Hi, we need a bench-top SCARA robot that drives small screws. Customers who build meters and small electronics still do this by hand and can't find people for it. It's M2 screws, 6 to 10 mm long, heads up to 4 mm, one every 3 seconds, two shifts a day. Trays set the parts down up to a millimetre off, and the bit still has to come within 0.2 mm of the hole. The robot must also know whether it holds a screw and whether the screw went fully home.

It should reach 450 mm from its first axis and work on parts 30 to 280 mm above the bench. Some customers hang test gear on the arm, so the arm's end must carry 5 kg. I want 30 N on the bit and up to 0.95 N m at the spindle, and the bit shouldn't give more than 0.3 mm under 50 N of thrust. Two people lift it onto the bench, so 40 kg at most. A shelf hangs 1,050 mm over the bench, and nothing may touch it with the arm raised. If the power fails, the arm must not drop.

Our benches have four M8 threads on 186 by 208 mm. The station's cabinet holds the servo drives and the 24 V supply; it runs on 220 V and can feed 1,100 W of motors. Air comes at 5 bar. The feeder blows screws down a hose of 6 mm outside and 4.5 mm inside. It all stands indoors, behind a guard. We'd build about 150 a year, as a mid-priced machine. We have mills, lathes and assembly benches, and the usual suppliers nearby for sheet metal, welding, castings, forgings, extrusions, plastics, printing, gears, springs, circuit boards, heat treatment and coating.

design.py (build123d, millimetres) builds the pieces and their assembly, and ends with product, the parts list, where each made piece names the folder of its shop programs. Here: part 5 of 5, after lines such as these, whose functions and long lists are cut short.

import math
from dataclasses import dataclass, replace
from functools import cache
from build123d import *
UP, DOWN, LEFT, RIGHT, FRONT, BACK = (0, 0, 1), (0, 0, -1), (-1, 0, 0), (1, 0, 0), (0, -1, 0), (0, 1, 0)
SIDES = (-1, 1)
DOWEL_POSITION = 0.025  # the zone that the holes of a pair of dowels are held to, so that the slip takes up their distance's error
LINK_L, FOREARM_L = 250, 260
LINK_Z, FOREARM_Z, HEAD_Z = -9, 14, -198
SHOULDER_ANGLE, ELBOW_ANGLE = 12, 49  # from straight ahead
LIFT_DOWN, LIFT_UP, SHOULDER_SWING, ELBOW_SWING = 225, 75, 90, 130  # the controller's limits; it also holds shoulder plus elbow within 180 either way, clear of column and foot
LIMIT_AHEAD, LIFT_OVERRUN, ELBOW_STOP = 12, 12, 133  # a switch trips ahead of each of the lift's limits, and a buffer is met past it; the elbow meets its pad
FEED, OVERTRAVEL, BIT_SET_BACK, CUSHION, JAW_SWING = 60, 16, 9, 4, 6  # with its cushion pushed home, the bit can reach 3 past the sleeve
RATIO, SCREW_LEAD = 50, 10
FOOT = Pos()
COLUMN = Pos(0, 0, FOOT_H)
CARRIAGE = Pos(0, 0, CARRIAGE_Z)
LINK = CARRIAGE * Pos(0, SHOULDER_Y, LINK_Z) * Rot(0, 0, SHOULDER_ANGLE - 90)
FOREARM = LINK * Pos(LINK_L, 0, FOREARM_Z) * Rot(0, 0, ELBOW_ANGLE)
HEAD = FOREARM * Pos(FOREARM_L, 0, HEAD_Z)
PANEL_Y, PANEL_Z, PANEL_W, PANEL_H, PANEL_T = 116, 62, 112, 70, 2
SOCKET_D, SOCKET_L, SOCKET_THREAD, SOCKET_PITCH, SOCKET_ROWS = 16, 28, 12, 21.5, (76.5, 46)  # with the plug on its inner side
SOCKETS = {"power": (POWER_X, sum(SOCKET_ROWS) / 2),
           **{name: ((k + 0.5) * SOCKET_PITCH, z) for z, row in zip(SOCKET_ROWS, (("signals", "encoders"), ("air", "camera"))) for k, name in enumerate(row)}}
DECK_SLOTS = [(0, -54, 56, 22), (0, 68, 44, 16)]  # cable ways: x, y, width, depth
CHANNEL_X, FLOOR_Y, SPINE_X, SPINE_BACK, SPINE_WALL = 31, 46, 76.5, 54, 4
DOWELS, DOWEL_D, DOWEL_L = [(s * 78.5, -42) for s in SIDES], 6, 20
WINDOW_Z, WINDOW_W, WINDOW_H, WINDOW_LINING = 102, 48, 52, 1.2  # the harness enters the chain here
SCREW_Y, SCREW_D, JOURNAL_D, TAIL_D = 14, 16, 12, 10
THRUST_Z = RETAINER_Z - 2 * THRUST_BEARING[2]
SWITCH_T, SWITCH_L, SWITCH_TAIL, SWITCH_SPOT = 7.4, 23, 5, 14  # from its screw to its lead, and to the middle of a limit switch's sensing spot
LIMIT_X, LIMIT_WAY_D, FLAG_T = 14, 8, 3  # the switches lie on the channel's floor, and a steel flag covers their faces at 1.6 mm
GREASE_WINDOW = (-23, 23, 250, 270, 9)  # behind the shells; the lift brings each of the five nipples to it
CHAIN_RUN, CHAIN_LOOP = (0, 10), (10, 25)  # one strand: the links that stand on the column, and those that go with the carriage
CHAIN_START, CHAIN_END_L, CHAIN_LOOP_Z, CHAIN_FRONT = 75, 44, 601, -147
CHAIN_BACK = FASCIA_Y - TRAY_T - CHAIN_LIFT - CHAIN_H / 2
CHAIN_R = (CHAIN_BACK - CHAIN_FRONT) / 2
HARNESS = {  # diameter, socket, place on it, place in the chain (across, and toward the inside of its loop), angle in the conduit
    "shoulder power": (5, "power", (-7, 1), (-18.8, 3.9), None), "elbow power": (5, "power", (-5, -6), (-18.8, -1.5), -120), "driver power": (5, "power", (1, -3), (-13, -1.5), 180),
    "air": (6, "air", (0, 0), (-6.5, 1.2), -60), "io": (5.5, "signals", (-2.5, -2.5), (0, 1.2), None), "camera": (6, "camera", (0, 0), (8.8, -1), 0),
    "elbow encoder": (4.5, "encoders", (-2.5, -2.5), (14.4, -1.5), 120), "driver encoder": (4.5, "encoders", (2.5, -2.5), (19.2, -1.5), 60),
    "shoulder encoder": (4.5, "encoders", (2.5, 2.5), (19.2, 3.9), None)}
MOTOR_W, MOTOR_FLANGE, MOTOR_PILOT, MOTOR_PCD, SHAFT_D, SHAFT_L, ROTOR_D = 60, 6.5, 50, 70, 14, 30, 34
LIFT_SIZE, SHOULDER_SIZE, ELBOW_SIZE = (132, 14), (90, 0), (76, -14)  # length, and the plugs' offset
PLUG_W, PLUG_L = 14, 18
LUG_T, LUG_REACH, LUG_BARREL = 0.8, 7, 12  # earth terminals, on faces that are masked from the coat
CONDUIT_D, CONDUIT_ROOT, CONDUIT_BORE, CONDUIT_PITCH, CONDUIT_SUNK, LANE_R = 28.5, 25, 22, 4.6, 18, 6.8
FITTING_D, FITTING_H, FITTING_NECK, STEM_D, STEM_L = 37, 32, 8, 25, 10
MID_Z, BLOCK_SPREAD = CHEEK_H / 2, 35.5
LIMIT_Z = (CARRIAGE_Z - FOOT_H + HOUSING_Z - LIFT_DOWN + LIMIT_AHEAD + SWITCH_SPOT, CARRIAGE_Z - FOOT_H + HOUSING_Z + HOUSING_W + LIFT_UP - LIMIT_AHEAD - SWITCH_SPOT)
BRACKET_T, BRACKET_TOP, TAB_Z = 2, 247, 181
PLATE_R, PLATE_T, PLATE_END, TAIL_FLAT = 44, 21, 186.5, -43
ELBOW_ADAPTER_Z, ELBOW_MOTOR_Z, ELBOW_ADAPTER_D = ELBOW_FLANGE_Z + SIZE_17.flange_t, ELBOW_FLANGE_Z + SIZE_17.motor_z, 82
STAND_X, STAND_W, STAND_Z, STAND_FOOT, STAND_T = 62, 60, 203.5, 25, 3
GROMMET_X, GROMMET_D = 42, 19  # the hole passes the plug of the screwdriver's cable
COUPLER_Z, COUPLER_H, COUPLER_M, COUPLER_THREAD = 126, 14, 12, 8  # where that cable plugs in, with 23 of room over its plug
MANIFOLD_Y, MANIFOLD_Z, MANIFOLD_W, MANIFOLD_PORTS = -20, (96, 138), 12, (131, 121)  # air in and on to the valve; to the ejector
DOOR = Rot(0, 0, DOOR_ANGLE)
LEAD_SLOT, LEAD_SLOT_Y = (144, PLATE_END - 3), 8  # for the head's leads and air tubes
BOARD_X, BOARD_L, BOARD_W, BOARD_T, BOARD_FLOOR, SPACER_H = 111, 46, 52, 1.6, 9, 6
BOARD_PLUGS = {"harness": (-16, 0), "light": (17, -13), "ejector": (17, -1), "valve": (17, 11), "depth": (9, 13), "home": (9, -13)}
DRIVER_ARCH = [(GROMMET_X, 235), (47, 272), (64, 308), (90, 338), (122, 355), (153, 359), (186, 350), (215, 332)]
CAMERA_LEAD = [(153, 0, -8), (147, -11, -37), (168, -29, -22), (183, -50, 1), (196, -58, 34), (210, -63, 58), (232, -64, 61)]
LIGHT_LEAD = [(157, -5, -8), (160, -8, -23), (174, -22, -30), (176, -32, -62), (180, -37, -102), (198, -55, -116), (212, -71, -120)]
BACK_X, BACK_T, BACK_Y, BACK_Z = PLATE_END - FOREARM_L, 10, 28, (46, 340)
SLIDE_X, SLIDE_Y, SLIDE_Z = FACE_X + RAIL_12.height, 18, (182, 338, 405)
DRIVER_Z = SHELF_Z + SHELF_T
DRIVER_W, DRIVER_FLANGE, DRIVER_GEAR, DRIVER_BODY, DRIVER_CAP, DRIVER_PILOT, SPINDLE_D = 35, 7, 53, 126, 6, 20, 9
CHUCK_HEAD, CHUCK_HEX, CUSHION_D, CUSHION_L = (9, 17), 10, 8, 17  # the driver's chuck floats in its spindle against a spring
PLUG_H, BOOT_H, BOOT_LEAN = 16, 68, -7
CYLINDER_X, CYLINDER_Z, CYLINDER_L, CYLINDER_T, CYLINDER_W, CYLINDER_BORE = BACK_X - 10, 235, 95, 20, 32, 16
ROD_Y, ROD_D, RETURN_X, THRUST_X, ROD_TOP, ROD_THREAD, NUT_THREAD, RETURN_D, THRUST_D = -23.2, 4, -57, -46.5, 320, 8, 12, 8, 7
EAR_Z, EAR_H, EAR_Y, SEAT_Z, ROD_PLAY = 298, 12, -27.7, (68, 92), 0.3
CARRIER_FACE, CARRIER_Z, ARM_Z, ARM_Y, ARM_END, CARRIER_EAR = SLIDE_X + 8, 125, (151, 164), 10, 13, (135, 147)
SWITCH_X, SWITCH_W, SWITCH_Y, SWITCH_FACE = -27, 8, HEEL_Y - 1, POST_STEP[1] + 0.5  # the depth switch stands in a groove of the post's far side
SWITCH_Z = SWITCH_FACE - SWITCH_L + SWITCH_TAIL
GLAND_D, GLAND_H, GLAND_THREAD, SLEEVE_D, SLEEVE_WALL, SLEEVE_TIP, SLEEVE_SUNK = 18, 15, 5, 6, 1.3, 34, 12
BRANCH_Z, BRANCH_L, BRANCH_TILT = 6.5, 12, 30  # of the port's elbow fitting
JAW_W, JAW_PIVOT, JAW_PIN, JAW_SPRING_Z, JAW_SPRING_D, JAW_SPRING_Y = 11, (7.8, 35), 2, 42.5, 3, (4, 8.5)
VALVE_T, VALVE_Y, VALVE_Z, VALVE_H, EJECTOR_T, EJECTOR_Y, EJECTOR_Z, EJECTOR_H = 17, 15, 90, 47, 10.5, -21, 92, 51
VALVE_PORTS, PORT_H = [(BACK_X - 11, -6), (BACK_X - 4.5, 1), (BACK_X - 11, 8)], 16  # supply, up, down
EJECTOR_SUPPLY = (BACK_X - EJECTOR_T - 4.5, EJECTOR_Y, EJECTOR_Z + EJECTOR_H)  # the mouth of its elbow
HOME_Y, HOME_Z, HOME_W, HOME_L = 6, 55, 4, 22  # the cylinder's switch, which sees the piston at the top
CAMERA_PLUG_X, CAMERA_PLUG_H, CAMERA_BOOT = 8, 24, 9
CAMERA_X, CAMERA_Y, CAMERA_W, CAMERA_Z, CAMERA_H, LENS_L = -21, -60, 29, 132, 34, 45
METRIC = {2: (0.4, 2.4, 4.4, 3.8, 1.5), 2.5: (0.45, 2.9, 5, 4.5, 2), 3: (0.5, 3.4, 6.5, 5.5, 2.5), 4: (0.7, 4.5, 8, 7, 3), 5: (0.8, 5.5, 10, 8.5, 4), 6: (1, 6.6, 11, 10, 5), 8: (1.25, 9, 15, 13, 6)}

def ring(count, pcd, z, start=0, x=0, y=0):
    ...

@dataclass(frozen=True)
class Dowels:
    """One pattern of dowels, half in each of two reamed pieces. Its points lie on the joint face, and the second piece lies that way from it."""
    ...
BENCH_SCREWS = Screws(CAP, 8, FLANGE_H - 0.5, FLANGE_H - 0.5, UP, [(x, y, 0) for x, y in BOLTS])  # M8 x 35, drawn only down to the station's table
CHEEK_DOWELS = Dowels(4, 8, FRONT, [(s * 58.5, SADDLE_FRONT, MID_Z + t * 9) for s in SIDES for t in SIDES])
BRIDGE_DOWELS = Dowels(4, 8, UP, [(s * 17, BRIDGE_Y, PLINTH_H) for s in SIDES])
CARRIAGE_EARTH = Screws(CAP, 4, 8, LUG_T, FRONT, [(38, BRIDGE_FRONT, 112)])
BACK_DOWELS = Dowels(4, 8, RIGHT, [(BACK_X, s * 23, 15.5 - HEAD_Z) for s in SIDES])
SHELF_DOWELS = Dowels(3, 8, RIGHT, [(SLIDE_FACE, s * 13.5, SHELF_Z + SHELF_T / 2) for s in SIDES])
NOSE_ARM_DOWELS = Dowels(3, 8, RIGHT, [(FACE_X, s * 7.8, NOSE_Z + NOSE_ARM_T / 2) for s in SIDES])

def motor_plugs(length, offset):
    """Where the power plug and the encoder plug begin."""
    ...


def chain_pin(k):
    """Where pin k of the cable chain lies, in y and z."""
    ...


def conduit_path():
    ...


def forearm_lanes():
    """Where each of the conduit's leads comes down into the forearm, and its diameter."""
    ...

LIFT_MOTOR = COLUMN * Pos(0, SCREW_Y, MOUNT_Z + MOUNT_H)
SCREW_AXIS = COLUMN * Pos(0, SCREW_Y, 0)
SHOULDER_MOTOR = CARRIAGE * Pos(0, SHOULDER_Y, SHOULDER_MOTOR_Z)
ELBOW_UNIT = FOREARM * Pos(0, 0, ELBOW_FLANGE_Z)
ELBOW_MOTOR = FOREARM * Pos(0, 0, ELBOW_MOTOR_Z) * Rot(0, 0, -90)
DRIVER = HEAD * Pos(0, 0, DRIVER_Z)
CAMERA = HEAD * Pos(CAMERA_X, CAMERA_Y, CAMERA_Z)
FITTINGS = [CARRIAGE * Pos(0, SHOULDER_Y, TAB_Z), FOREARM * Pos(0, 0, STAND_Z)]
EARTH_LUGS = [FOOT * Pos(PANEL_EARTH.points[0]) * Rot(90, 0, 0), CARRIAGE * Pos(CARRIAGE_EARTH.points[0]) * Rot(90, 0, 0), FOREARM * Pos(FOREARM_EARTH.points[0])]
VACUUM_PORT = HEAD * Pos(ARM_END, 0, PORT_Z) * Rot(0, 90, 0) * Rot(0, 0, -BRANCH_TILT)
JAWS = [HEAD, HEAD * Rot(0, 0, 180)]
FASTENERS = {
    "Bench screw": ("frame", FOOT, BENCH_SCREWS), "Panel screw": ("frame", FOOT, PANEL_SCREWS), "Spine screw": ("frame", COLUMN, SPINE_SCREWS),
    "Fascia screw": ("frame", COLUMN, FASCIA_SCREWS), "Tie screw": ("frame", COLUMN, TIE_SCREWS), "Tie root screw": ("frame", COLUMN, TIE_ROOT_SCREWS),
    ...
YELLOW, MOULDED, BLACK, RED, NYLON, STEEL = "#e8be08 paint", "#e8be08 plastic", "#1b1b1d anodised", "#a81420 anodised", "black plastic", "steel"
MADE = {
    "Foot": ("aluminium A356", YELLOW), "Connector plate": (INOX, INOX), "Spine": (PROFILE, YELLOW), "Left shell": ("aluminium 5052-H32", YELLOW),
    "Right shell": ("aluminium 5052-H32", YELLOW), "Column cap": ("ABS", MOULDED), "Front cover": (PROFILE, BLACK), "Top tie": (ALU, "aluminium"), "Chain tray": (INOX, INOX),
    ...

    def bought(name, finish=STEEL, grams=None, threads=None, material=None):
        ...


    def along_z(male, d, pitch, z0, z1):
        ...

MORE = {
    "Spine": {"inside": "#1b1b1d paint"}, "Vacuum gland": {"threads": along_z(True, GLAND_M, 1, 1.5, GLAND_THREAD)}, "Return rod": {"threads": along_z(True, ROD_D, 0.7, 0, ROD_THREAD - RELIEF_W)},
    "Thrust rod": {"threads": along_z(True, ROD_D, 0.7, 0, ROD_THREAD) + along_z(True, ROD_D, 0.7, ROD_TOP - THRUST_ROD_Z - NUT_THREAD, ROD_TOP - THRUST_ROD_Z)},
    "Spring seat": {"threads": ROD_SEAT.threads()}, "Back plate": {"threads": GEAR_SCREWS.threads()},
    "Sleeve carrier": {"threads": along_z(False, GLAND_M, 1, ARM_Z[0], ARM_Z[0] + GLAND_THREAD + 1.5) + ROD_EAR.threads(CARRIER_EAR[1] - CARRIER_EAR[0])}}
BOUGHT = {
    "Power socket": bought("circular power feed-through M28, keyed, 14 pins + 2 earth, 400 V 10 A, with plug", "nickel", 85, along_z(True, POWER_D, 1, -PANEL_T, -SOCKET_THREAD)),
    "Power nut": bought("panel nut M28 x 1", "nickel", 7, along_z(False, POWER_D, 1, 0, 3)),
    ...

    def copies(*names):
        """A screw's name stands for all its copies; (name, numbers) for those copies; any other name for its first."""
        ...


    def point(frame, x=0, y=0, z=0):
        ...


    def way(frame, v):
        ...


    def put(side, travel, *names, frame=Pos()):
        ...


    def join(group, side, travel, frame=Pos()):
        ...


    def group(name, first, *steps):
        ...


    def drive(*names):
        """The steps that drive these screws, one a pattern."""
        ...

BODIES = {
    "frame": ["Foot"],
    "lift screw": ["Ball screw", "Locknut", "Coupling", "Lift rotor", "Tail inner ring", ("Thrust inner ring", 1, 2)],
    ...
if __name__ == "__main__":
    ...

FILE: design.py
    def joint(name, kind, on, moves, at, axis=UP, span=None):
        return {"name": name, "type": kind, "on": on, "moves": moves, "at": at, "axis": list(axis), **({"range": span} if span else {})}

    ORDER = group(
        "robot", ["Foot"],
        put(UP, 30, ("Spine dowel", 1, 2)), put(UP, 40, "Spine"), drive("Spine screw"),
        put(FRONT, 90, ("Lift rail", 1, 2), ("Limit switch", 1, 2)), drive("Rail screw", "Limit screw"),
        group("fixed end", ["Upper support"], put(DOWN, 30, ("Buffer", 2)), put(UP, 30, "Thrust outer ring", "Thrust inner ring"), put(UP, 30, ("Thrust outer ring", 2), ("Thrust inner ring", 2)),
              put(UP, 20, "Bearing retainer"), drive("Retainer screw")),
        group("floating end", ["Lower support"], put(UP, 30, "Buffer")),
        group("ball screw", ["Ball screw", "Ball nut"], put(UP, 220, "Nut housing"), drive("Ball nut screw"), put(BACK, 20, "Limit flag", "Nut nipple"), drive("Flag screw"),
              join("fixed end", UP, 80), put(UP, 40, "Locknut"), put(UP, 30, "Coupling"),
              join("floating end", DOWN, 40), put(DOWN, 20, "Tail outer ring", "Tail inner ring")),
        group("lift drive", ["Lift motor", "Lift rotor"], put(DOWN, 50, "Motor mount"), drive("Lift motor screw")),
        join("ball screw", FRONT, 120), drive("Support screw"), put(UP, 420, ("Lift block", 1, 3)), put(UP, 350, ("Lift block", 2, 4)), join("lift drive", UP, 200), drive("Mount screw"),
        put(RIGHT, 8, ("Block nipple", 1, 2)), put(LEFT, 8, ("Block nipple", 3, 4)),
        put(FRONT, 60, "Nut shim"), put(FRONT, 60, "Saddle"), drive("Block screw", "Housing screw", "Cheek dowel"), put(FRONT, 60, ("Cheek", 1, 2)), drive("Cheek screw"),
        put(FRONT, 80, "Front cover"), drive("Fascia screw"), put(UP, 20, "Top tie"), drive("Tie screw", "Tie root screw"), put(FRONT, 60, "Chain tray"), drive("Tray screw"),
        put(FRONT, 20, "Edge grommet"), put(FRONT, 60, "Chain run", "Strain relief"), drive("Chain screw"),
        group("shoulder bracket", ["Shoulder shelf"], put(UP, 20, ("Gusset", 1, 2)), drive("Gusset foot screw", "Bridge dowel"), put(UP, 100, "Bridge"), put(DOWN, 20, "Hanger block"),
              drive("Hanger screw", "Gusset back screw"), put(FRONT, 20, ("Stop pad", 1, 2)), drive("Stop screw"), put(FRONT, 20, ("Earth lug", 2)), drive("Carriage earth screw")),
        join("shoulder bracket", FRONT, 80), drive("Bridge screw"), put(UP, 60, "Shoulder reducer", "Shoulder flexspline"), put(UP, 20, "Shoulder O-ring"),
        group("shoulder drive", ["Shoulder motor", "Shoulder rotor"], put(DOWN, 50, "Shoulder adapter"), drive("Shoulder motor screw"), put(DOWN, 40, "Shoulder wave generator"), drive("Shoulder wave screw")),
        join("shoulder drive", UP, 60), drive("Shoulder screw"),
        group("link", ["Inner link"], put(DOWN, 30, "Link stub"), put(UP, 20, "Elbow pad"), drive("Tip dowel")), group("lower bearing", ["Lower plate"], put(UP, 20, "Stub inner ring", "Stub outer ring")),
        join("link", DOWN, 50), drive("Root screw"), join("lower bearing", DOWN, 30), drive("Lower plate screw"),
        group("elbow drive", ["Elbow motor", "Elbow rotor"], put(DOWN, 40, "Elbow wave generator"), drive("Elbow wave screw")),
        group("forearm", ["Forearm plate"], put(UP, 50, "Elbow reducer", "Elbow flexspline"), put(UP, 20, "Elbow O-ring"), put(UP, 20, "Elbow adapter"), drive("Adapter screw", "Dog dowel"),
              put(DOWN, 30, "Elbow flange"), drive("Elbow screw"), join("elbow drive", UP, 60), drive("Elbow motor screw"),
              put(UP, 20, ("Earth lug", 3), "Lead tie"), drive("Forearm earth screw", "Tie base screw"),
              put(LEFT, 20, "Zero tab", frame=FOREARM), drive("Tab screw"), put(UP, 30, ("Board spacer", 1, 2, 3, 4)), put(UP, 30, "IO board"), drive("Board screw"),
              put(UP, 20, ("Gusset", 3, 4)), drive("Brace foot screw", "Back plate dowel")),
        join("forearm", UP, 30), drive("Tip screw"),
        group("head base", ["Back plate"], drive("Nose arm dowel"), put(RIGHT, 20, "Head rail", "Spring seat", frame=HEAD), put(RIGHT, 20, "Nose arm", frame=HEAD), drive("Head rail screw", "Seat screw", "Nose arm screw"),
              put(LEFT, 30, "Feed cylinder", "Feed piston", "Home switch", frame=HEAD), put(LEFT, 30, "Feed valve", frame=HEAD), put(LEFT, 30, "Vacuum ejector", frame=HEAD),
              drive("Cylinder screw", "Valve screw", "Ejector screw"),
              put(UP, 40, "Piston nut")),
        join("head base", RIGHT, 60, HEAD), drive("Back plate screw", "Brace back screw"),
        put(UP, 240, "Head block"), put(UP, 170, ("Head block", 2)), put(UP, 60, ("Head block", 3)),
        group("driver slide", ["Driver slide"], drive("Shelf dowel"), put(RIGHT, 40, "Driver shelf", frame=HEAD), drive("Shelf screw"), put(DOWN, 10, "Target nut"), drive("Target screw")),
        join("driver slide", RIGHT, 90, HEAD), drive("Slide screw"),
        put(UP, 100, "Driver flange", "Driver case", "Driver cap", "Driver plug", "Plug boot", "Driver spindle", "Driver chuck", "Cushion spring"), drive("Driver screw"),
        group("carrier", ["Sleeve carrier"], put(UP, 20, "Depth post"), drive("Post screw"), put(UP, 10, "Depth nut"), drive("Depth screw"), put(BACK, 20, "Depth switch", frame=HEAD), drive("Switch screw"),
              put(UP, 10, "Bit bush"), put(RIGHT, 20, "Vacuum fitting", frame=HEAD), put(UP, 20, "Thrust rod")),
        join("carrier", RIGHT, 90, HEAD), drive("Carrier screw"), put(DOWN, 20, "Vacuum gland"),
        put(UP, 260, "Return rod"), put(UP, 240, "Return spring"), put(UP, 190, "Thrust spring"), put(UP, 60, "Spring ear"), drive("Ear screw"), put(UP, 30, "Rod nut"),
        put(UP, 30, "Yoke"), drive("Yoke screw"), put(UP, 20, ("Piston nut", 2)),
        put(DOWN, 230, "Bit"), put(DOWN, 130, "Vacuum sleeve"), drive("Sleeve screw"),
        group("nose", ["Nose"], put(BACK, 10, "Jaw spring", frame=HEAD), put(FRONT, 10, ("Jaw spring", 2), frame=HEAD), put(BACK, 20, "Jaw", frame=HEAD), put(FRONT, 20, ("Jaw", 2), frame=HEAD),
              put(LEFT, 25, ("Jaw pin", 1, 2), frame=HEAD), put(FRONT, 20, "Hose cap", frame=HEAD), drive("Hose screw")),
        join("nose", DOWN, 40), drive("Nose set screw"),
        group("camera", ["Camera bar"], put(FRONT, 20, "Camera", frame=HEAD), drive("Camera screw"), put(DOWN, 20, "Lens")),
        group("light", ["Light bracket"], put(DOWN, 20, "Ring light"), drive("Light screw")),
        group("vision", ["Camera angle"], join("camera", RIGHT, 40, HEAD), join("light", DOWN, 90), drive("Bar screw")),
        join("vision", FRONT, 60, HEAD), drive("Angle screw"),
        group("stand", ["Conduit stand"], put(UP, 20, ("Conduit fitting", 2), ("Fitting collar", 2)), put(DOWN, 20, ("Fitting nut", 2)),
              put(LEFT, 20, "Driver coupler", frame=FOREARM), put(RIGHT, 20, "Air manifold", frame=FOREARM), drive("Coupler screw", "Manifold screw")),
        join("stand", UP, 40), drive("Stand screw"),
        group("chain end", ["Chain bracket"], put(UP, 50, "Conduit fitting", "Fitting collar"), put(DOWN, 20, "Fitting nut")), join("chain end", UP, 70), drive("Bracket screw"),
        group("loop", ["Chain loop", ("Strain relief", 2)], put(BACK, 12, ("Chain nut", 1, 2))), join("loop", UP, 90), drive("Chain end screw"),
        # The conduit comes with its leads in it; their crimp contacts went into the plugs on the bench. They are plugged and clamped with the forearm open all round.
        put(UP, 40, "Conduit"), put(FRONT, 50, "Lead clamp", "Lead insert", frame=FOREARM), drive("Lead clamp screw"),
        put(UP, 80, "Coupler plug"), put(FRONT, 50, "Cable clamp", frame=FOREARM), drive("Clamp screw"),
        group("cover", ["Forearm cover"], put(DOWN, 40, ("Cover lug", 1, 2, 3, 4)), put(DOWN, 20, ("Cover insert", 1, 2, 3, 4)),
              put(UP, 20, "Hose clip"), drive("Clip screw"), put(DOWN, 20, "Clip washer"), put(DOWN, 20, "Clip nut")),
        # The cover goes on, and comes off for service, past the conduit, with the elbow near this pose. The screwdriver's cable is threaded through it, and then plugged on the tool.
        join("cover", UP, 420), drive("Cover screw"), put(UP, 20, "Grommet"), put(RIGHT, 40, "Cover door", frame=FOREARM * DOOR), drive("Door screw"),
        group("panel", ["Connector plate"], put(BACK, 40, "Power socket", "Encoder socket", "Signal socket", "Camera socket", "Air bulkhead"), put(FRONT, 30, "Power nut"),
              [put(FRONT, 30, ("Socket nut", k)) for k in range(1, len(SOCKETS))], drive("Panel earth screw"), put(FRONT, 30, "Earth lug"), put(FRONT, 30, "Earth nut")),
        join("panel", BACK, 50), drive("Panel screw"),
        {"put": copies("Carriage cover"), "path": [[0, -152, 0], [-220, 0, 0]]}, drive("Hood screw"),
        put(BACK, 130, "Left shell", "Right shell"), drive("Shell screw"), put(UP, 130, "Column cap"), drive("Cap screw", "Bench screw"))["steps"]

    BEND, DROP_Y = 5, -122  # the leads' least radius where they move, in diameters; where they come down behind the shoulder's motor

    def on(body, frame, *corners):
        """Corners of a cable's way on one body: x, y, z, and a bend radius where it is wider than the least."""
        return [(body, Vector(point(frame, *c[:3])), c[3] if len(c) > 3 else 0) for c in corners]

    def cable(d, *legs, finish="black rubber"):
        """A cable along straight legs, with a bend of over three diameters at each corner."""
        corners = [corner for leg in legs for corner in leg]
        ways = [(b[1] - a[1]).normalized() for a, b in zip(corners, corners[1:])]
        backs = [0, *(max(c[2], 3.3 * d) * math.tan(math.acos(min(a.dot(b), 1)) / 2) for c, a, b in zip(corners[1:], ways, ways[1:])), 0]
        through = []
        for a, b, heading, first, last in zip(corners, corners[1:], ways, backs, backs[1:]):
            length = (b[1] - a[1]).length
            spots = [(a[0], first), (b[0], length - last)] if first + last < length - 2 or not first * last else [(a[0], length * first / (first + last))]
            through += [[body, [round(v, 2) for v in a[1] + heading * s], [round(v, 4) for v in heading]] for body, s in spots]
        return {"d": d, "finish": finish, "through": through}

    def from_socket(name, dx, dz, y):
        x, z = SOCKETS[name]
        return on("frame", FOOT, (x + dx, PANEL_Y + PANEL_T - SOCKET_L, z + dz), (x + dx, y, z + dz))

    def plug_side(size, k, side):
        x, z = motor_plugs(*size)[k]
        return x + side * PLUG_W / 2, MOTOR_W / 2 + PLUG_W / 2, z + PLUG_L / 2

    def up_the_spine(socket, place, x, y, lane):
        """From a socket through the deck, and up behind the spine beside the grease window."""
        return from_socket(socket, *place, y) + on("frame", COLUMN, (x, y, -36), (x, y, 20), (lane, y, 60))

    def to_lift_motor(k, socket, place, y, aside=0):
        x, z = motor_plugs(*LIFT_SIZE)[k]
        lane = math.copysign(GREASE_WINDOW[1] + 4, x)
        return (up_the_spine(socket, place, x + aside, y, lane) + on("frame", COLUMN, (lane, y, GREASE_WINDOW[3] + 30), (x + aside, y, GREASE_WINDOW[3] + 80))
                + on("frame", LIFT_MOTOR, (x + aside, y - SCREW_Y, z - 24), (x + aside, MOTOR_W / 2 + PLUG_W - 2, z)))

    def to_limit_switch(z, side):
        """Through the channel's floor, and onto the switch's end."""
        y, lead, turn, lane = FLOOR_Y + 17, FLOOR_Y - SWITCH_T / 2, z - side * (SWITCH_TAIL + 10), GREASE_WINDOW[1] + 4
        passing = on("frame", COLUMN, (lane, y, GREASE_WINDOW[3] + 30), (LIMIT_X, y, turn - 30)) if side > 0 else []
        return (up_the_spine("signals", (3, 2.5 * side), 5 + 3 * side, y, lane if side > 0 else LIMIT_X) + passing
                + on("frame", COLUMN, (LIMIT_X, y, turn), (LIMIT_X, lead, turn), (LIMIT_X, lead, z - side * SWITCH_TAIL)))

    def through_chain(name):
        """From the socket up the column, through the window and round the chain."""
        d, socket, (dx, dz), (x, inward), _ = HARNESS[name]
        y, back, front, r = DECK_SLOTS[0][1] - inward, CHAIN_BACK - inward, CHAIN_FRONT + inward, CHAIN_R - inward
        return (from_socket(socket, dx, dz, 60) + on("frame", FOOT, (x, y, SOCKETS[socket][1] + dz, 30))
                + on("frame", COLUMN, (x, y, WINDOW_Z - 24), (x, back, WINDOW_Z + 22), (x, back, chain_pin(CHAIN_RUN[1] - 2).Z))
                + on("carriage", COLUMN, (x, back, CHAIN_LOOP_Z - 20), (x, back, CHAIN_LOOP_Z + r, r), (x, front, CHAIN_LOOP_Z + r, r))
                + on("carriage", CARRIAGE, (x, front, 216 + inward / 2, BEND * d), (x, DROP_Y + inward, 184 + inward / 2, BEND * d)))

    def through_conduit(name, *onward):
        """On through the conduit, along its axis or on a lane round it, straight down through the forearm's clamp to the height of the first corner there, and on."""
        chain, (d, *_, turn), path = through_chain(name), HARNESS[name], conduit_path()
        a, b, _ = (0, 0, 0) if turn is None else ring(1, 2 * LANE_R, 0, turn)[0]
        dip = TAB_Z - STEM_L - BEND * d
        lane = [path @ t + Vector(0, b, 0) + Vector(BACK).cross(path % t) * a for t in (k / 24 for k in range(25))]
        return (chain + on("carriage", CARRIAGE, (chain[-1][1].X, chain[-1][1].Y, dip, BEND * d)) + on("carriage", LINK, (a, b, dip - LINK_Z, BEND * d))
                + on("conduit", LINK, *((*p, 500) for p in lane)) + on("forearm", FOREARM, (*forearm_lanes()[name][0], onward[0]), *onward[1:]))

    def at_board(name, height):
        x, y = BOARD_PLUGS[name]
        return on("forearm", FOREARM, (BOARD_X + x, y, BOARD_FLOOR + SPACER_H + BOARD_T), (BOARD_X + x, y, height))

    def from_board(name, y, height=42):
        """Up from a connector of the board and down through the slot."""
        return at_board(name, height) + on("forearm", FOREARM, (LEAD_SLOT[0] + 6, y, height), (LEAD_SLOT[0] + 6, y, 22))

    def from_manifold(k, x):
        return on("forearm", FOREARM, (STAND_X + STAND_T + MANIFOLD_W, MANIFOLD_Y, MANIFOLD_PORTS[k]), (x, MANIFOLD_Y, MANIFOLD_PORTS[k]))

    def from_lug(k, body, rise):
        return on(body, EARTH_LUGS[k], (0, -LUG_REACH, LUG_BARREL), (0, -LUG_REACH, rise))

    def to_cylinder(k, z, x):
        (vx, vy), side = VALVE_PORTS[k], CYLINDER_X - CYLINDER_T / 2 - 5
        return on("forearm", HEAD, (vx, vy, VALVE_Z + VALVE_H + PORT_H), (vx, vy, 180), (vx, vy / 2, 203), (x, vy / 2, 224), *([(x, vy / 2, CYLINDER_Z + z - 30)] if z > 40 else []), (side, 0, CYLINDER_Z + z - 4))

    # Supply: the cabinet (left out) takes 220 V AC, 10 A, and gives three servo drives, the spindle's drive, 24 V 2 A, Ethernet with power, and air at 5 bar.
    # Each drive has its own breaker and braking resistor, and guards its motor by current and time. Those of lift, shoulder and elbow are set to what the arm and its reducers bear.
    # The stop button works on two channels. The drives first brake the lift on its ramp, and the others at peak torque (0.3 s for the loaded arm at full speed); after 0.5 s the safety
    # relay drops their contactor, the brake's 24 V and the air's dump valve. Without power the motors' windings are shorted, the brake closes and the spring lifts the driver.
    # One keyed power socket takes the three phases of all four motors, the brake's two leads and two earth pins; no other plug fits it, and the other sockets differ too.
    # Lift motor, limited to 2.8 A (700 N) upward and 0.8 A (200 N) downward: drive 1, 4 x 0.75 mm2, up behind the spine. Its brake, 24 V 0.3 A: that drive's output, 2 x 0.5 mm2.
    # Its ramp is 6 m/s2 in every stop: the stretched arm with 5 kg then tilts the shoulder's bearing with 83 N m (91 allowed) and the elbow's with 33 (64 allowed).
    # A bump presses the nose down with 410 N at most, weight included (5 kN in its arm's screw); in teaching the lift runs at 50 mm/s, within 100 N of the weight.
    # Shoulder motor, limited to 1.5 A (3.2 peak: 55 N m): drive 2. Elbow motor, limited to 1.1 A (2.3 peak: 34 N m): drive 3. Screwdriver, 1.1 A (3.3 peak): drive 4.
    # Each has 4 x 0.5 mm2 through the chain; the elbow's and the screwdriver's go on through the conduit.
    # Earth: the power socket's earth pins and the four leads' earth cores meet on a stud of its own on the connector plate, which is screwed to the bare foot and so to the spine;
    # each motor's case by its cable's earth core, and from the shoulder's and the elbow's plugs on to screws of their own in carriage and forearm, 1.5 mm2.
    # Four encoders, 5 V 0.15 A from their drives: encoder socket (24 pins, screens on the shell), three pairs each: supply, data, and the cabinet's battery that keeps the count of turns.
    # The screwdriver's two leads end at a coupler in the forearm; its own hybrid cable plugs in there and on the tool.
    # Two limit switches, 24 V 10 mA: inputs of drive 1, which slows the lift to 50 mm/s within 21 of the 24 mm to the buffer; signal socket, 3 cores each, up behind the spine.
    # IO board, 24 V behind a 0.5 A fuse: signal socket, 8 x 0.25 mm2 (14 of its 19 pins are used); all its plugs latch, and no two are alike. It feeds the valve and the ejector (40 mA each) and the ring
    # light (125 mA), which the cabinet's outputs switch to 0 V. It returns three inputs: depth reached, screw held (the ejector's vacuum switch, set to 35 kPa: the empty sleeve
    # gives 13, one with a screw on its seat over 50), and driver up (the cylinder's reed switch), without which the arm stands and no screw is blown.
    # Camera, 48 V 60 mA over Ethernet: camera socket, one cable to its plug.
    # Air: bulkhead, 6 mm tube to the manifold; from there 6 mm to the valve and 4 mm to the ejector; 4 mm from the valve to the cylinder, and from the ejector to the sleeve.
    EARTH, PLUG_X, power_plug = "#7fae1c plastic", MOTOR_W / 2 + PLUG_W / 2, plug_side(SHOULDER_SIZE, 0, 1)
    CABLES = [
        cable(3, from_lug(0, "frame", 42), from_socket("power", 4, -9, PANEL_Y - 42)[::-1], finish=EARTH),
        cable(3, from_lug(1, "carriage", 29), on("carriage", SHOULDER_MOTOR, (CARRIAGE_EARTH.points[0][0], *power_plug[1:]), power_plug), finish=EARTH),
        cable(3, from_lug(2, "forearm", ELBOW_MOTOR_Z + power_plug[2] - PLATE_T), on("forearm", ELBOW_MOTOR, (motor_plugs(*ELBOW_SIZE)[0][0], MOTOR_W / 2 + PLUG_W - 1, power_plug[2])), finish=EARTH),
        cable(6, to_lift_motor(0, "power", (0, 7), 69)), cable(3.5, to_lift_motor(0, "power", (8, 4), 63, 5)), cable(4.5, to_lift_motor(1, "encoders", (-2.5, 2.5), 70)),
        *(cable(3, to_limit_switch(z, side)) for z, side in zip(LIMIT_Z, SIDES)),
        *(cable(HARNESS[name][0], through_chain(name), on("carriage", SHOULDER_MOTOR, (side * 25, *plug_side(SHOULDER_SIZE, k, side)[1:]), plug_side(SHOULDER_SIZE, k, side)))
          for k, (name, side) in enumerate((("shoulder power", -1), ("shoulder encoder", 1)))),
        *(cable(HARNESS[name][0], through_conduit(name, *onward, (PLUG_X, -x, 146), (PLUG_X, -x, ELBOW_MOTOR_Z + z + PLUG_L)))
          for (name, *onward), (x, z) in zip((("elbow power", 166, (8, -17, 152)), ("elbow encoder", 162)), motor_plugs(*ELBOW_SIZE))),
        *(cable(HARNESS[name][0], through_conduit(name, COUPLER_Z + COUPLER_H / 2, (GROMMET_X - 10, y, COUPLER_Z + COUPLER_H / 2))) for name, y in (("driver power", -4), ("driver encoder", 4))),
        cable(8, on("forearm", FOREARM, (GROMMET_X, 0, COUPLER_Z + COUPLER_H + PLUG_H), *((x, 0, z, 200) for x, z in DRIVER_ARCH)),
              on("slide", DRIVER, (BOOT_LEAN - 5, 0, DRIVER_BODY + DRIVER_CAP + PLUG_H + BOOT_H + 22, 200), (BOOT_LEAN, 0, DRIVER_BODY + DRIVER_CAP + PLUG_H + BOOT_H))),
        cable(HARNESS["io"][0], through_conduit("io", 128, (24, 20, 128), (BOARD_X + BOARD_PLUGS["harness"][0], 20, 128)), at_board("harness", 70)[::-1]),
        cable(6, through_conduit("camera", 137, (17, 22, 137), (135, 22, 137), (135, 2, 80), (155, 0, 30), *((*p, 60) for p in CAMERA_LEAD)),
              on("forearm", CAMERA, (CAMERA_PLUG_X, 0, CAMERA_H + CAMERA_PLUG_H + 45, 60), (CAMERA_PLUG_X, 0, CAMERA_H + CAMERA_PLUG_H + CAMERA_BOOT))),
        cable(6, through_conduit("air", MANIFOLD_PORTS[0], (20, MANIFOLD_Y, MANIFOLD_PORTS[0]), (STAND_X + STAND_T, MANIFOLD_Y, MANIFOLD_PORTS[0]))),
        cable(4, from_manifold(1, 140), on("forearm", FOREARM, (137, -8, 52), (163, -5, 14)), on("forearm", HEAD, (BACK_X - 22, -6, 186), (*EJECTOR_SUPPLY[:2], 160), EJECTOR_SUPPLY)),
        cable(6, from_manifold(0, 148), on("forearm", FOREARM, (148, -9, 55), (173, -4, 14)),
              on("forearm", HEAD, (*VALVE_PORTS[0], 180), (*VALVE_PORTS[0], VALVE_Z + VALVE_H + PORT_H))),
        cable(4, to_cylinder(1, 8, CYLINDER_X - 14)), cable(4, to_cylinder(2, CYLINDER_L - 8, CYLINDER_X - 24)),
        cable(4, on("sleeve", VACUUM_PORT, (0, -BRANCH_L, BRANCH_Z), (0, -BRANCH_L - 16, BRANCH_Z)),
              on("forearm", HEAD, (-18, -31, 180, 30), (-45, -31, 169), (-62, -34, 191), (BACK_X - EJECTOR_T / 2, -30, 191), (BACK_X - EJECTOR_T / 2, EJECTOR_Y, 172),
                 (BACK_X - EJECTOR_T / 2, EJECTOR_Y, EJECTOR_Z + EJECTOR_H + PORT_H - 4)), finish="clear"),
        cable(3.5, from_board("light", -5), on("forearm", FOREARM, *((*p, 40) for p in LIGHT_LEAD))),
        cable(3.5, from_board("ejector", -2), on("forearm", FOREARM, (166, -2, 0)),
              on("forearm", HEAD, (BACK_X - 14, -13, 175), (BACK_X - 9, -17, 158), (BACK_X - 9, -17, EJECTOR_Z + EJECTOR_H))),
        cable(2.5, at_board("home", 60), on("forearm", HEAD, (CYLINDER_X - CYLINDER_T / 2 - 1.5, HOME_Y, 60 - HEAD_Z), (CYLINDER_X - CYLINDER_T / 2 - 1.5, HOME_Y, CYLINDER_Z + HOME_Z))),
        cable(3, from_board("valve", 2), on("forearm", FOREARM, (166, 2, 0)), on("forearm", HEAD, (BACK_X - 15, 2, 170), (BACK_X - 15, 1, VALVE_Z + VALVE_H))),
        cable(3, from_board("depth", 5, 47), on("forearm", FOREARM, (166, 5, 0)), on("forearm", HEAD, (BACK_X - 8, 36, 165), (-45, 36, 150)),
              on("sleeve", HEAD, (SWITCH_X, 27, 160), (SWITCH_X, SWITCH_Y + SWITCH_T / 2, 176), (SWITCH_X, SWITCH_Y + SWITCH_T / 2, SWITCH_Z - SWITCH_TAIL)))]

    def close_holes(dowels, side, frame=Pos()):
        """The drawing's call-outs for one piece's half of a pattern of dowels."""
        return [{"at": list(Vector(p) + Vector(dowels.into(side)) * dowels.length / 4), "size": "H7", "position": DOWEL_POSITION} for p in dowels.at(frame)]

    SPINE_DOWELS = Dowels(DOWEL_D, DOWEL_L, UP, [(x, y, 0) for x, y in DOWELS])
    CLOSE_HOLES = {
        "Foot": close_holes(SPINE_DOWELS, -1, COLUMN), "Spine": close_holes(SPINE_DOWELS, 1),
        "Saddle": close_holes(CHEEK_DOWELS, -1), "Cheek": [hole for hole in close_holes(CHEEK_DOWELS, 1) if hole["at"][0] > 0],
        "Shoulder shelf": close_holes(BRIDGE_DOWELS, -1), "Bridge": close_holes(BRIDGE_DOWELS, 1),
        "Forearm plate": close_holes(BACK_DOWELS, -1, Pos(FOREARM_L, 0, HEAD_Z)), "Back plate": close_holes(BACK_DOWELS, 1) + close_holes(NOSE_ARM_DOWELS, -1),
        "Nose arm": close_holes(NOSE_ARM_DOWELS, 1), "Driver slide": close_holes(SHELF_DOWELS, -1), "Driver shelf": close_holes(SHELF_DOWELS, 1)}

    SEATED, LIFTED = {"feed": FEED, "overtravel": OVERTRAVEL, "cushion": CUSHION}, {"feed": 0, "overtravel": 0, "cushion": 0}
    product = {
        "name": "Column-type SCARA screw-driving robot",
        "yearly": 150,
        "pieces": {**{name: {"folder": name.lower().replace(" ", "_"), "material": material, "finish": finish, **MORE.get(name, {})} for name, (material, finish) in MADE.items()},
                   **BOUGHT, **{name: bought(pattern.article) for name, (_, _, pattern, *_) in FASTENERS.items()},
                   "Bench screw": {**bought("cap screw M8", STEEL, 19, along_z(True, BENCH_SCREWS.d, METRIC[BENCH_SCREWS.d][0], -7, -BENCH_SCREWS.length)), "hosted": True}},
        "bodies": {body: copies(*names, *(name for name, (on, *_) in FASTENERS.items() if on == body)) for body, names in BODIES.items()},
        "joins": [[*copies(a, b), how] for a, b, how in [
            ("Buffer", "Lower support", "glue"), (("Buffer", 2), "Upper support", "glue"), ("Tail inner ring", "Ball screw", "press"), ("Coupling", "Ball screw", "clamp"), ("Coupling", "Lift rotor", "clamp"),
            ("Link stub", "Inner link", "glue"), ("Stub outer ring", "Lower plate", "press"), ("Bit bush", "Sleeve carrier", "press"),
            *((("Cover insert", k), ("Cover lug", k), "press") for k in (1, 2, 3, 4)),  # knurled, and melted in
            *((("Cover lug", k), "Forearm cover", "glue") for k in (1, 2, 3, 4)),
            *((("Jaw pin", k), "Nose", "press") for k in (1, 2)),
            *(((f"{name} dowel", k + 1), first, "press") for name, first in (("Cheek", "Saddle"), ("Bridge", "Shoulder shelf"), ("Back plate", "Forearm plate"), ("Nose arm", "Back plate"), ("Shelf", "Driver slide"),
                                                                                ("Tip", "Inner link"), ("Dog", "Forearm plate"))
              for k in range(len(FASTENERS[f"{name} dowel"][2].points))),
            ("Bit", "Driver chuck", "snap"), *(("Conduit", ("Fitting collar", k), "snap") for k in (1, 2))]],
        "joints": [
            joint("lift", "slide", "frame", "carriage", point(CARRIAGE, 0, SCREW_Y, MID_Z), span=[-LIFT_DOWN, LIFT_UP]),
            joint("lift screw", "hinge", "frame", "lift screw", point(SCREW_AXIS, z=THRUST_Z)),
            joint("shoulder", "hinge", "carriage", "inner link", point(LINK), span=[-SHOULDER_SWING - SHOULDER_ANGLE, SHOULDER_SWING - SHOULDER_ANGLE]),
            joint("shoulder rotor", "hinge", "carriage", "shoulder rotor", point(SHOULDER_MOTOR)),
            joint("conduit swivel", "hinge", "carriage", "conduit", point(FITTINGS[0], z=FITTING_NECK)),
            joint("elbow", "hinge", "inner link", "forearm", point(ELBOW_UNIT), span=[-ELBOW_SWING - ELBOW_ANGLE, ELBOW_SWING - ELBOW_ANGLE]),
            joint("elbow rotor", "hinge", "forearm", "elbow rotor", point(ELBOW_MOTOR)),
            joint("feed", "slide", "forearm", "slide", point(HEAD, SLIDE_X, 0, DRIVER_Z), DOWN, [0, FEED]),
            joint("overtravel", "slide", "slide", "sleeve", point(HEAD, THRUST_X, ROD_Y, EAR_Z), UP, [0, OVERTRAVEL]),  # it hangs from the slide, but runs on the forearm's rail
            joint("spindle", "hinge", "slide", "spindle", point(DRIVER), DOWN),
            joint("cushion", "slide", "spindle", "chuck", point(DRIVER, z=CHUCK_HEAD[0]), UP, [0, CUSHION]),
            *(joint(name, "hinge", "forearm", name, point(frame, 0, *JAW_PIVOT), way(frame, RIGHT), [0, JAW_SWING]) for name, frame in zip(("far jaw", "near jaw"), JAWS))],
        "loops": [{"between": ["conduit", "forearm"], "at": point(FITTINGS[1], z=FITTING_NECK), "axis": UP}],
        "stops": [{"joint": name, "at": at, "between": copies(a, b)} for name, at, a, b in [
            ("lift", -LIFT_DOWN - LIFT_OVERRUN, "Ball nut", "Buffer"), ("lift", LIFT_UP + LIFT_OVERRUN, "Ball nut", ("Buffer", 2)),
            *(("elbow", s * ELBOW_STOP - ELBOW_ANGLE, "Elbow flange", "Elbow pad") for s in SIDES), ("feed", 0, "Feed piston", "Feed cylinder"), ("feed", FEED, "Feed piston", "Feed cylinder"),
            ("overtravel", 0, "Rod nut", "Spring ear"), ("overtravel", OVERTRAVEL, "Depth screw", "Driver shelf"), *(("cushion", at, "Driver chuck", "Driver spindle") for at in (0, CUSHION))]],
        "couples": [{"follows": follows, "drive": driver, "ratio": ratio, "between": copies(a, b), "unit": True} for follows, driver, ratio, a, b in [
            ("lift screw", "lift", -360 / SCREW_LEAD, "Ball screw", "Ball nut"), ("shoulder rotor", "shoulder", -RATIO, "Shoulder wave generator", "Shoulder flexspline"),
            ("elbow rotor", "elbow", RATIO, "Elbow wave generator", "Elbow flexspline")]],
        "followers": [{"joint": name, "between": [f"Jaw-{k}", "Vacuum sleeve-1"], "toward": -1} for k, name in ((1, "far jaw"), (2, "near jaw"))],
        "drives": [
            {"joint": "lift", "by": copies("Lift motor", "Lift rotor"), "rated": 700, "peak": 700, "speed": 500, "brake": True},  # held to its rated current
            {"joint": "shoulder", "by": copies("Shoulder motor", "Shoulder rotor"), "rated": 25, "peak": 55, "speed": 360},
            {"joint": "elbow", "by": copies("Elbow motor", "Elbow rotor"), "rated": 16, "peak": 34, "speed": 360},
            {"joint": "feed", "by": copies("Feed cylinder", "Feed piston"), "rated": 85, "peak": 100, "speed": 300},  # down and up, at 5 bar
            {"joint": "spindle", "by": copies("Driver case", "Driver spindle"), "rated": 0.32, "peak": 0.95, "speed": 18000}],
        "tools": [{"on": "Back plate-1", "at": point(HEAD), "payload_kg": 5}],  # at the forearm's end; the sprung slide carries only its driver
        "springs": [
            {"copy": "Return spring-1", "from": ["forearm", point(HEAD, RETURN_X, ROD_Y, SEAT_Z[1])], "to": ["slide", point(HEAD, RETURN_X, ROD_Y, EAR_Z)]},
            {"copy": "Thrust spring-1", "from": ["slide", point(HEAD, THRUST_X, ROD_Y, EAR_Z)], "to": ["sleeve", point(HEAD, THRUST_X, ROD_Y, CARRIER_EAR[1])]},
            {"copy": "Cushion spring-1", "from": ["spindle", point(DRIVER, z=CHUCK_HEAD[1] + CUSHION_L)], "to": ["chuck", point(DRIVER, z=CHUCK_HEAD[1])]},
            *({"copy": f"Jaw spring-{k + 1}", "from": ["forearm", point(JAWS[k], 0, JAW_SPRING_Y[0], JAW_SPRING_Z)], "to": [name, point(JAWS[k], 0, JAW_SPRING_Y[1], JAW_SPRING_Z)]}
              for k, name in enumerate(("far jaw", "near jaw")))],
        "tolerances": {name: {"features": features} for name, features in CLOSE_HOLES.items()},
        "cables": CABLES,
        "order": ORDER,
        "show": [{"move": move, "seconds": seconds} for move, seconds in [
            ({"shoulder": -55, "elbow": -100, "lift": -60}, 1.2), ({"lift": -170}, 0.6), ({"feed": FEED - OVERTRAVEL, "spindle": 720}, 0.6), ({**SEATED, "spindle": 2160}, 0.6),
            ({**LIFTED, "lift": -110}, 0.5), ({"shoulder": 25, "elbow": 30}, 1.1), ({"lift": -170, "feed": FEED - OVERTRAVEL}, 0.5),
            ({**SEATED, "spindle": 3600}, 0.5), ({**LIFTED, "lift": 0, "shoulder": 0, "elbow": 0}, 1.1)]],
        "stands": False, "mounted": copies("Foot"), "part_of": "screw-driving station",  # it tips unless bolted down, and works behind the station's guard
        "spec": {"grams": 35000,
                 "size": [None, None, 860], "volts": 220, "watts": 1100,
                 "work": [{"drive": "feed", "by": "fluid", "out": "feed", "travel": FEED, "newtons": 30, "rated": 85}],
                 "loads": [{"on": "Back plate-1", "newtons": 50, "way": DOWN}, {"on": "Driver shelf-1", "newtons": 50, "way": UP},  # the payload; the bit's thrust
                           {"joint": "spindle", "newton_metres": 0.95}],
                 "flows": [{"of": "air", "bar": 0.6, "in": point(HEAD, z=SLEEVE_TIP + 2), "out": point(VACUUM_PORT, 0, 1 - BRANCH_L, BRANCH_Z)}]},  # the vacuum that holds the screw
    }
